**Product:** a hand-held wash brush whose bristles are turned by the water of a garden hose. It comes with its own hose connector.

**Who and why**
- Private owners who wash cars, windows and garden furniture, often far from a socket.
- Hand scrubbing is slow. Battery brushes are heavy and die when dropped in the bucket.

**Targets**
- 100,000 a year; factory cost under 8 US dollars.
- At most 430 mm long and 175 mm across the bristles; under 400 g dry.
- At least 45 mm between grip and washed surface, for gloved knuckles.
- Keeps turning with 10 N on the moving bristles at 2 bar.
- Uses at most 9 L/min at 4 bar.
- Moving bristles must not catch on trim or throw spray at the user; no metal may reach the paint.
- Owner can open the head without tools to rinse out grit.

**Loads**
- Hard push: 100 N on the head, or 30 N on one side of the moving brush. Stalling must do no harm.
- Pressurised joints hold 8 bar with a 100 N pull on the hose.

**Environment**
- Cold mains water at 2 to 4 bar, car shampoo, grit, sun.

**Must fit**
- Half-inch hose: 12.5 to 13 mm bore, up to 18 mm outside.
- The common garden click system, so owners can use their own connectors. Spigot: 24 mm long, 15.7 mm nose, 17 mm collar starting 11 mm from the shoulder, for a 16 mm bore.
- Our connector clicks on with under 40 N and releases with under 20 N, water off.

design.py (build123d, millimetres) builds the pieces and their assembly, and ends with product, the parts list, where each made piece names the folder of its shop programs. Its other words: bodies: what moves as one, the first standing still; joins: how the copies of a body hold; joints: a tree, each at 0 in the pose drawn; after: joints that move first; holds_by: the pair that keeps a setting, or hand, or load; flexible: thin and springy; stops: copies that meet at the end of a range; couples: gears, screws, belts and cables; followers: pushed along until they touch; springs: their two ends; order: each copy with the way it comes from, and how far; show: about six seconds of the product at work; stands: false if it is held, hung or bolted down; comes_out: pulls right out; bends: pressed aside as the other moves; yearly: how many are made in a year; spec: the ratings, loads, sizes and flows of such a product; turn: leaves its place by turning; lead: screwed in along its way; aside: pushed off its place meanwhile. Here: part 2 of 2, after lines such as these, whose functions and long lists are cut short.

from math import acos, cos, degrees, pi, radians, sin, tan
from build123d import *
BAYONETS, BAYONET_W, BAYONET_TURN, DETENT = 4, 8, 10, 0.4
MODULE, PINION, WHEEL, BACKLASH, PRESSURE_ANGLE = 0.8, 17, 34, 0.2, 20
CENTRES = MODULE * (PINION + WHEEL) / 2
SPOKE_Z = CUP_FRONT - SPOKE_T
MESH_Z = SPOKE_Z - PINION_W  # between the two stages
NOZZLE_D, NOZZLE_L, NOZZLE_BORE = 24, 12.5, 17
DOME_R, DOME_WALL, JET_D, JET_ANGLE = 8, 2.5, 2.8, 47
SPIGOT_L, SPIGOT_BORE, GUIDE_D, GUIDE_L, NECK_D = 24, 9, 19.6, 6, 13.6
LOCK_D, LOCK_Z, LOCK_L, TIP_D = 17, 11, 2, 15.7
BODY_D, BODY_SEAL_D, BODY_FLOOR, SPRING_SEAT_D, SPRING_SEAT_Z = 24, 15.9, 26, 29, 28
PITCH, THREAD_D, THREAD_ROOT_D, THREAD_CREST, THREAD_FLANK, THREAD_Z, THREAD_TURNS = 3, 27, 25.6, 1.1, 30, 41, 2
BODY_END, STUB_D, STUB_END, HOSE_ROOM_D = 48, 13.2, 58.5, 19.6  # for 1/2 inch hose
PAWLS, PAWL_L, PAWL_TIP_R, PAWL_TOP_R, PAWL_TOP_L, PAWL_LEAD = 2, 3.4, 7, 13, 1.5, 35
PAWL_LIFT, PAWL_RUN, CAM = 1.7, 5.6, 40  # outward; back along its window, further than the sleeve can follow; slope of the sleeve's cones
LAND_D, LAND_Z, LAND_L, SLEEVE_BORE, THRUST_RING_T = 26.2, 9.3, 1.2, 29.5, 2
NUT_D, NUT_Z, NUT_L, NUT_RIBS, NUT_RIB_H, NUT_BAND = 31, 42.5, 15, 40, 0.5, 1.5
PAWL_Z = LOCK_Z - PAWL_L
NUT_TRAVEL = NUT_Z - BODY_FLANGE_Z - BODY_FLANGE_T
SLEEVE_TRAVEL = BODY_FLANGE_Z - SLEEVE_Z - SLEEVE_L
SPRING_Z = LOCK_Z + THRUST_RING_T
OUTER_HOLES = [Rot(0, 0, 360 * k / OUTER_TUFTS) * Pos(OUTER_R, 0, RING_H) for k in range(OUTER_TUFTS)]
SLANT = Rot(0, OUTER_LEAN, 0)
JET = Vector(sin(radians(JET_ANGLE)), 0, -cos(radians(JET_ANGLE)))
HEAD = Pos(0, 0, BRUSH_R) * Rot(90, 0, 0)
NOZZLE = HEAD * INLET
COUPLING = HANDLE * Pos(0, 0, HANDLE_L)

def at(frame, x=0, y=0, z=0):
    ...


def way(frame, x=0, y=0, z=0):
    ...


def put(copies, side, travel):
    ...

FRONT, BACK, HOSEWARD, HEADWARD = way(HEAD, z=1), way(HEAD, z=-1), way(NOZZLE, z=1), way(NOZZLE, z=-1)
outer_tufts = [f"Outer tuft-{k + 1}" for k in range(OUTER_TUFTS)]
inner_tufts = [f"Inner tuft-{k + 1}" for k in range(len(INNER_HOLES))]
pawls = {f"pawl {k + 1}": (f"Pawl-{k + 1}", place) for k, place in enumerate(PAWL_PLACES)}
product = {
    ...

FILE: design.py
    "joints": [
        {"name": "turbine", "type": "hinge", "on": "frame", "moves": "turbine", "at": at(HEAD, z=SPOKE_Z), "axis": FRONT},
        {"name": "double gear", "type": "hinge", "on": "frame", "moves": "double gear", "at": at(HEAD, CENTRES, 0, MESH_Z), "axis": FRONT},
        {"name": "brush", "type": "hinge", "on": "frame", "moves": "brush", "at": at(HEAD), "axis": FRONT},
        {"name": "unplug", "type": "turn-slide", "on": "frame", "moves": "connector", "at": at(COUPLING, z=LOCK_Z), "axis": HOSEWARD,
         "range": {"slide": [0, SPIGOT_L + 2], "turn": [-180, 180]}, "comes_out": True,
         "after": {"release.slide": SLEEVE_TRAVEL, **{name: PAWL_LIFT for name in pawls}}, "holds_by": ["Pawl-1", "Handle-1"]},
        {"name": "release", "type": "turn-slide", "on": "connector", "moves": "sleeve", "at": at(COUPLING, z=LAND_Z), "axis": HOSEWARD,
         "range": {"slide": [0, SLEEVE_TRAVEL], "turn": [-180, 180]}},
        {"name": "thrust ring", "type": "slide", "on": "connector", "moves": "thrust ring", "at": at(COUPLING, z=SPRING_Z), "axis": HOSEWARD, "range": [0, PAWL_RUN]},
        *[{"name": name, "type": "slide", "on": "connector", "moves": name, "at": at(place, PAWL_TOP_R - 2, 0, PAWL_Z + PAWL_L / 2), "axis": way(place, x=1),
           "range": [0, PAWL_LIFT], "after": {"release.slide": SLEEVE_TRAVEL}, "holds_by": [copy, "Sleeve-1"]} for name, (copy, place) in pawls.items()],
        {"name": "hose clamp", "type": "screw", "on": "connector", "moves": "nut", "at": at(COUPLING, z=NUT_Z), "axis": HEADWARD, "pitch": PITCH,
         "range": [-360 * (BODY_END - NUT_Z) / PITCH, 360 * NUT_TRAVEL / PITCH], "comes_out": True},
    ],
    "stops": [
        {"joint": "release.slide", "at": 0, "between": ["Sleeve-1", "Stop ring-1"]},
        {"joint": "release.slide", "at": SLEEVE_TRAVEL, "between": ["Sleeve-1", "Connector body-1"]},
        {"joint": "hose clamp", "at": 360 * NUT_TRAVEL / PITCH, "between": ["Hose nut-1", "Connector body-1"]},  # with no hose in it
    ],
    "couples": [
        {"follows": "double gear", "drive": "turbine", "ratio": -PINION / WHEEL, "between": ["Double gear-1", "Turbine-1"]},
        {"follows": "brush", "drive": "double gear", "ratio": -PINION / WHEEL, "between": ["Output gear-1", "Double gear-1"]},
    ],
    "followers": [{"joint": "thrust ring", "between": ["Thrust ring-1", "Sleeve-1"], "toward": -1}],
    "bends": [["Collet-1", "Hose nut-1"]],
    "springs": [{"copy": "Sleeve spring-1", "from": ["thrust ring", at(COUPLING, z=SPRING_Z)], "to": ["connector", at(COUPLING, z=SPRING_SEAT_Z)]}],
    "order": [
        {"put": ["Connector body-1"]},
        put(["Sleeve spring-1"], HEADWARD, 28),
        put(["Thrust ring-1"], HEADWARD, 15),
        *[put([copy], way(place, x=1), 10) for copy, place in pawls.values()],
        put(["Sleeve-1"], HEADWARD, 35),
        put(["Stop ring-1"], HEADWARD, 8),
        put(["Collet-1"], HOSEWARD, 24),
        {**put(["Hose nut-1"], HOSEWARD, 17), "lead": PITCH, "at": at(COUPLING, z=NUT_Z)},
        {"group": "wash brush", "steps": [
            {"put": ["Housing-1"]},
            put(["Bush-1", "Post sleeve-1"], FRONT, 40),
            {"put": ["Nozzle-1"], "path": [way(NOZZLE, z=-NOZZLE_L - 2), way(HEAD, z=40)]},
            put(["Nozzle O-ring-1"], HOSEWARD, 25),
            put(["Handle-1"], HOSEWARD, 25),
            put(["Neck screw-1", "Neck screw-2"], HOSEWARD, 22),
            put(["Spigot O-ring-1"], HOSEWARD, 10),
            put(["Thrust washer-1"], FRONT, 40),
            {"group": "spindle", "steps": [{"put": ["Shaft-1"]}, put(["Output gear-1"], BACK, 16)]},  # moulded in place
            put(["@spindle"], FRONT, 40),
            put(["Double gear-1"], FRONT, 42),
            put(["Turbine-1"], FRONT, 42),
            put(["Thrust washer-2"], FRONT, 22),
            {"group": "outer brush", "steps": [{"put": ["Bristle ring-1"]}, put(["Bush-2"], BACK, 14),
                                               *[put([tuft], way(HEAD * hole * SLANT, z=1), 45) for tuft, hole in zip(outer_tufts, OUTER_HOLES)]]},
            {**put(["@outer brush"], FRONT, 24), "turn": {"at": at(HEAD), "axis": FRONT, "angle": -BAYONET_TURN}},
            {"group": "inner brush", "steps": [{"put": ["Brush disc-1"]}, *[put([tuft], FRONT, 40) for tuft in inner_tufts]]},
            put(["@inner brush"], FRONT, 45),
            put(["Screw washer-1"], FRONT, 45),
            put(["Centre screw-1"], FRONT, 45)]},
        {**put(["@wash brush"], HEADWARD, SPIGOT_L + 2),
         "aside": {**{copy: way(COUPLING, z=SLEEVE_TRAVEL) for copy in ("Sleeve-1", "Thrust ring-1")},
                   **{copy: way(place, x=PAWL_LIFT) for copy, place in pawls.values()}}},
    ],
    "show": [{"move": {"turbine": 2880}, "seconds": 6, "steady": True}],
    "stands": False,
    "spec": {
        "size": [390, 89, 158], "grams": 350,
        "work": [{"drive": "turbine", "by": "fluid", "out": "brush", "newtons": 250, "rated": 105}],  # N mm at stall, at 3 bar
        "loads": [{"in": "Handle-1", "bar": 8}, {"in": "Connector body-1", "bar": 8}, {"in": "Nozzle-1", "bar": 8},
                  # A hard push that lays the bristles flat and stalls the disc; washing takes 5 to 10 N
                  {"on": "Brush disc-1", "newtons": 30, "way": BACK}, {"on": "Bristle ring-1", "newtons": 100, "way": BACK},
                  {"on": "Connector body-1", "newtons": 100, "way": HOSEWARD}],
        "flows": [{"of": "water", "bar": 4, "in": at(COUPLING, z=STUB_END - 2), "out": at(NOZZLE, *(JET * (DOME_R - 0.5))), "bore": 2.5}],
    },
}
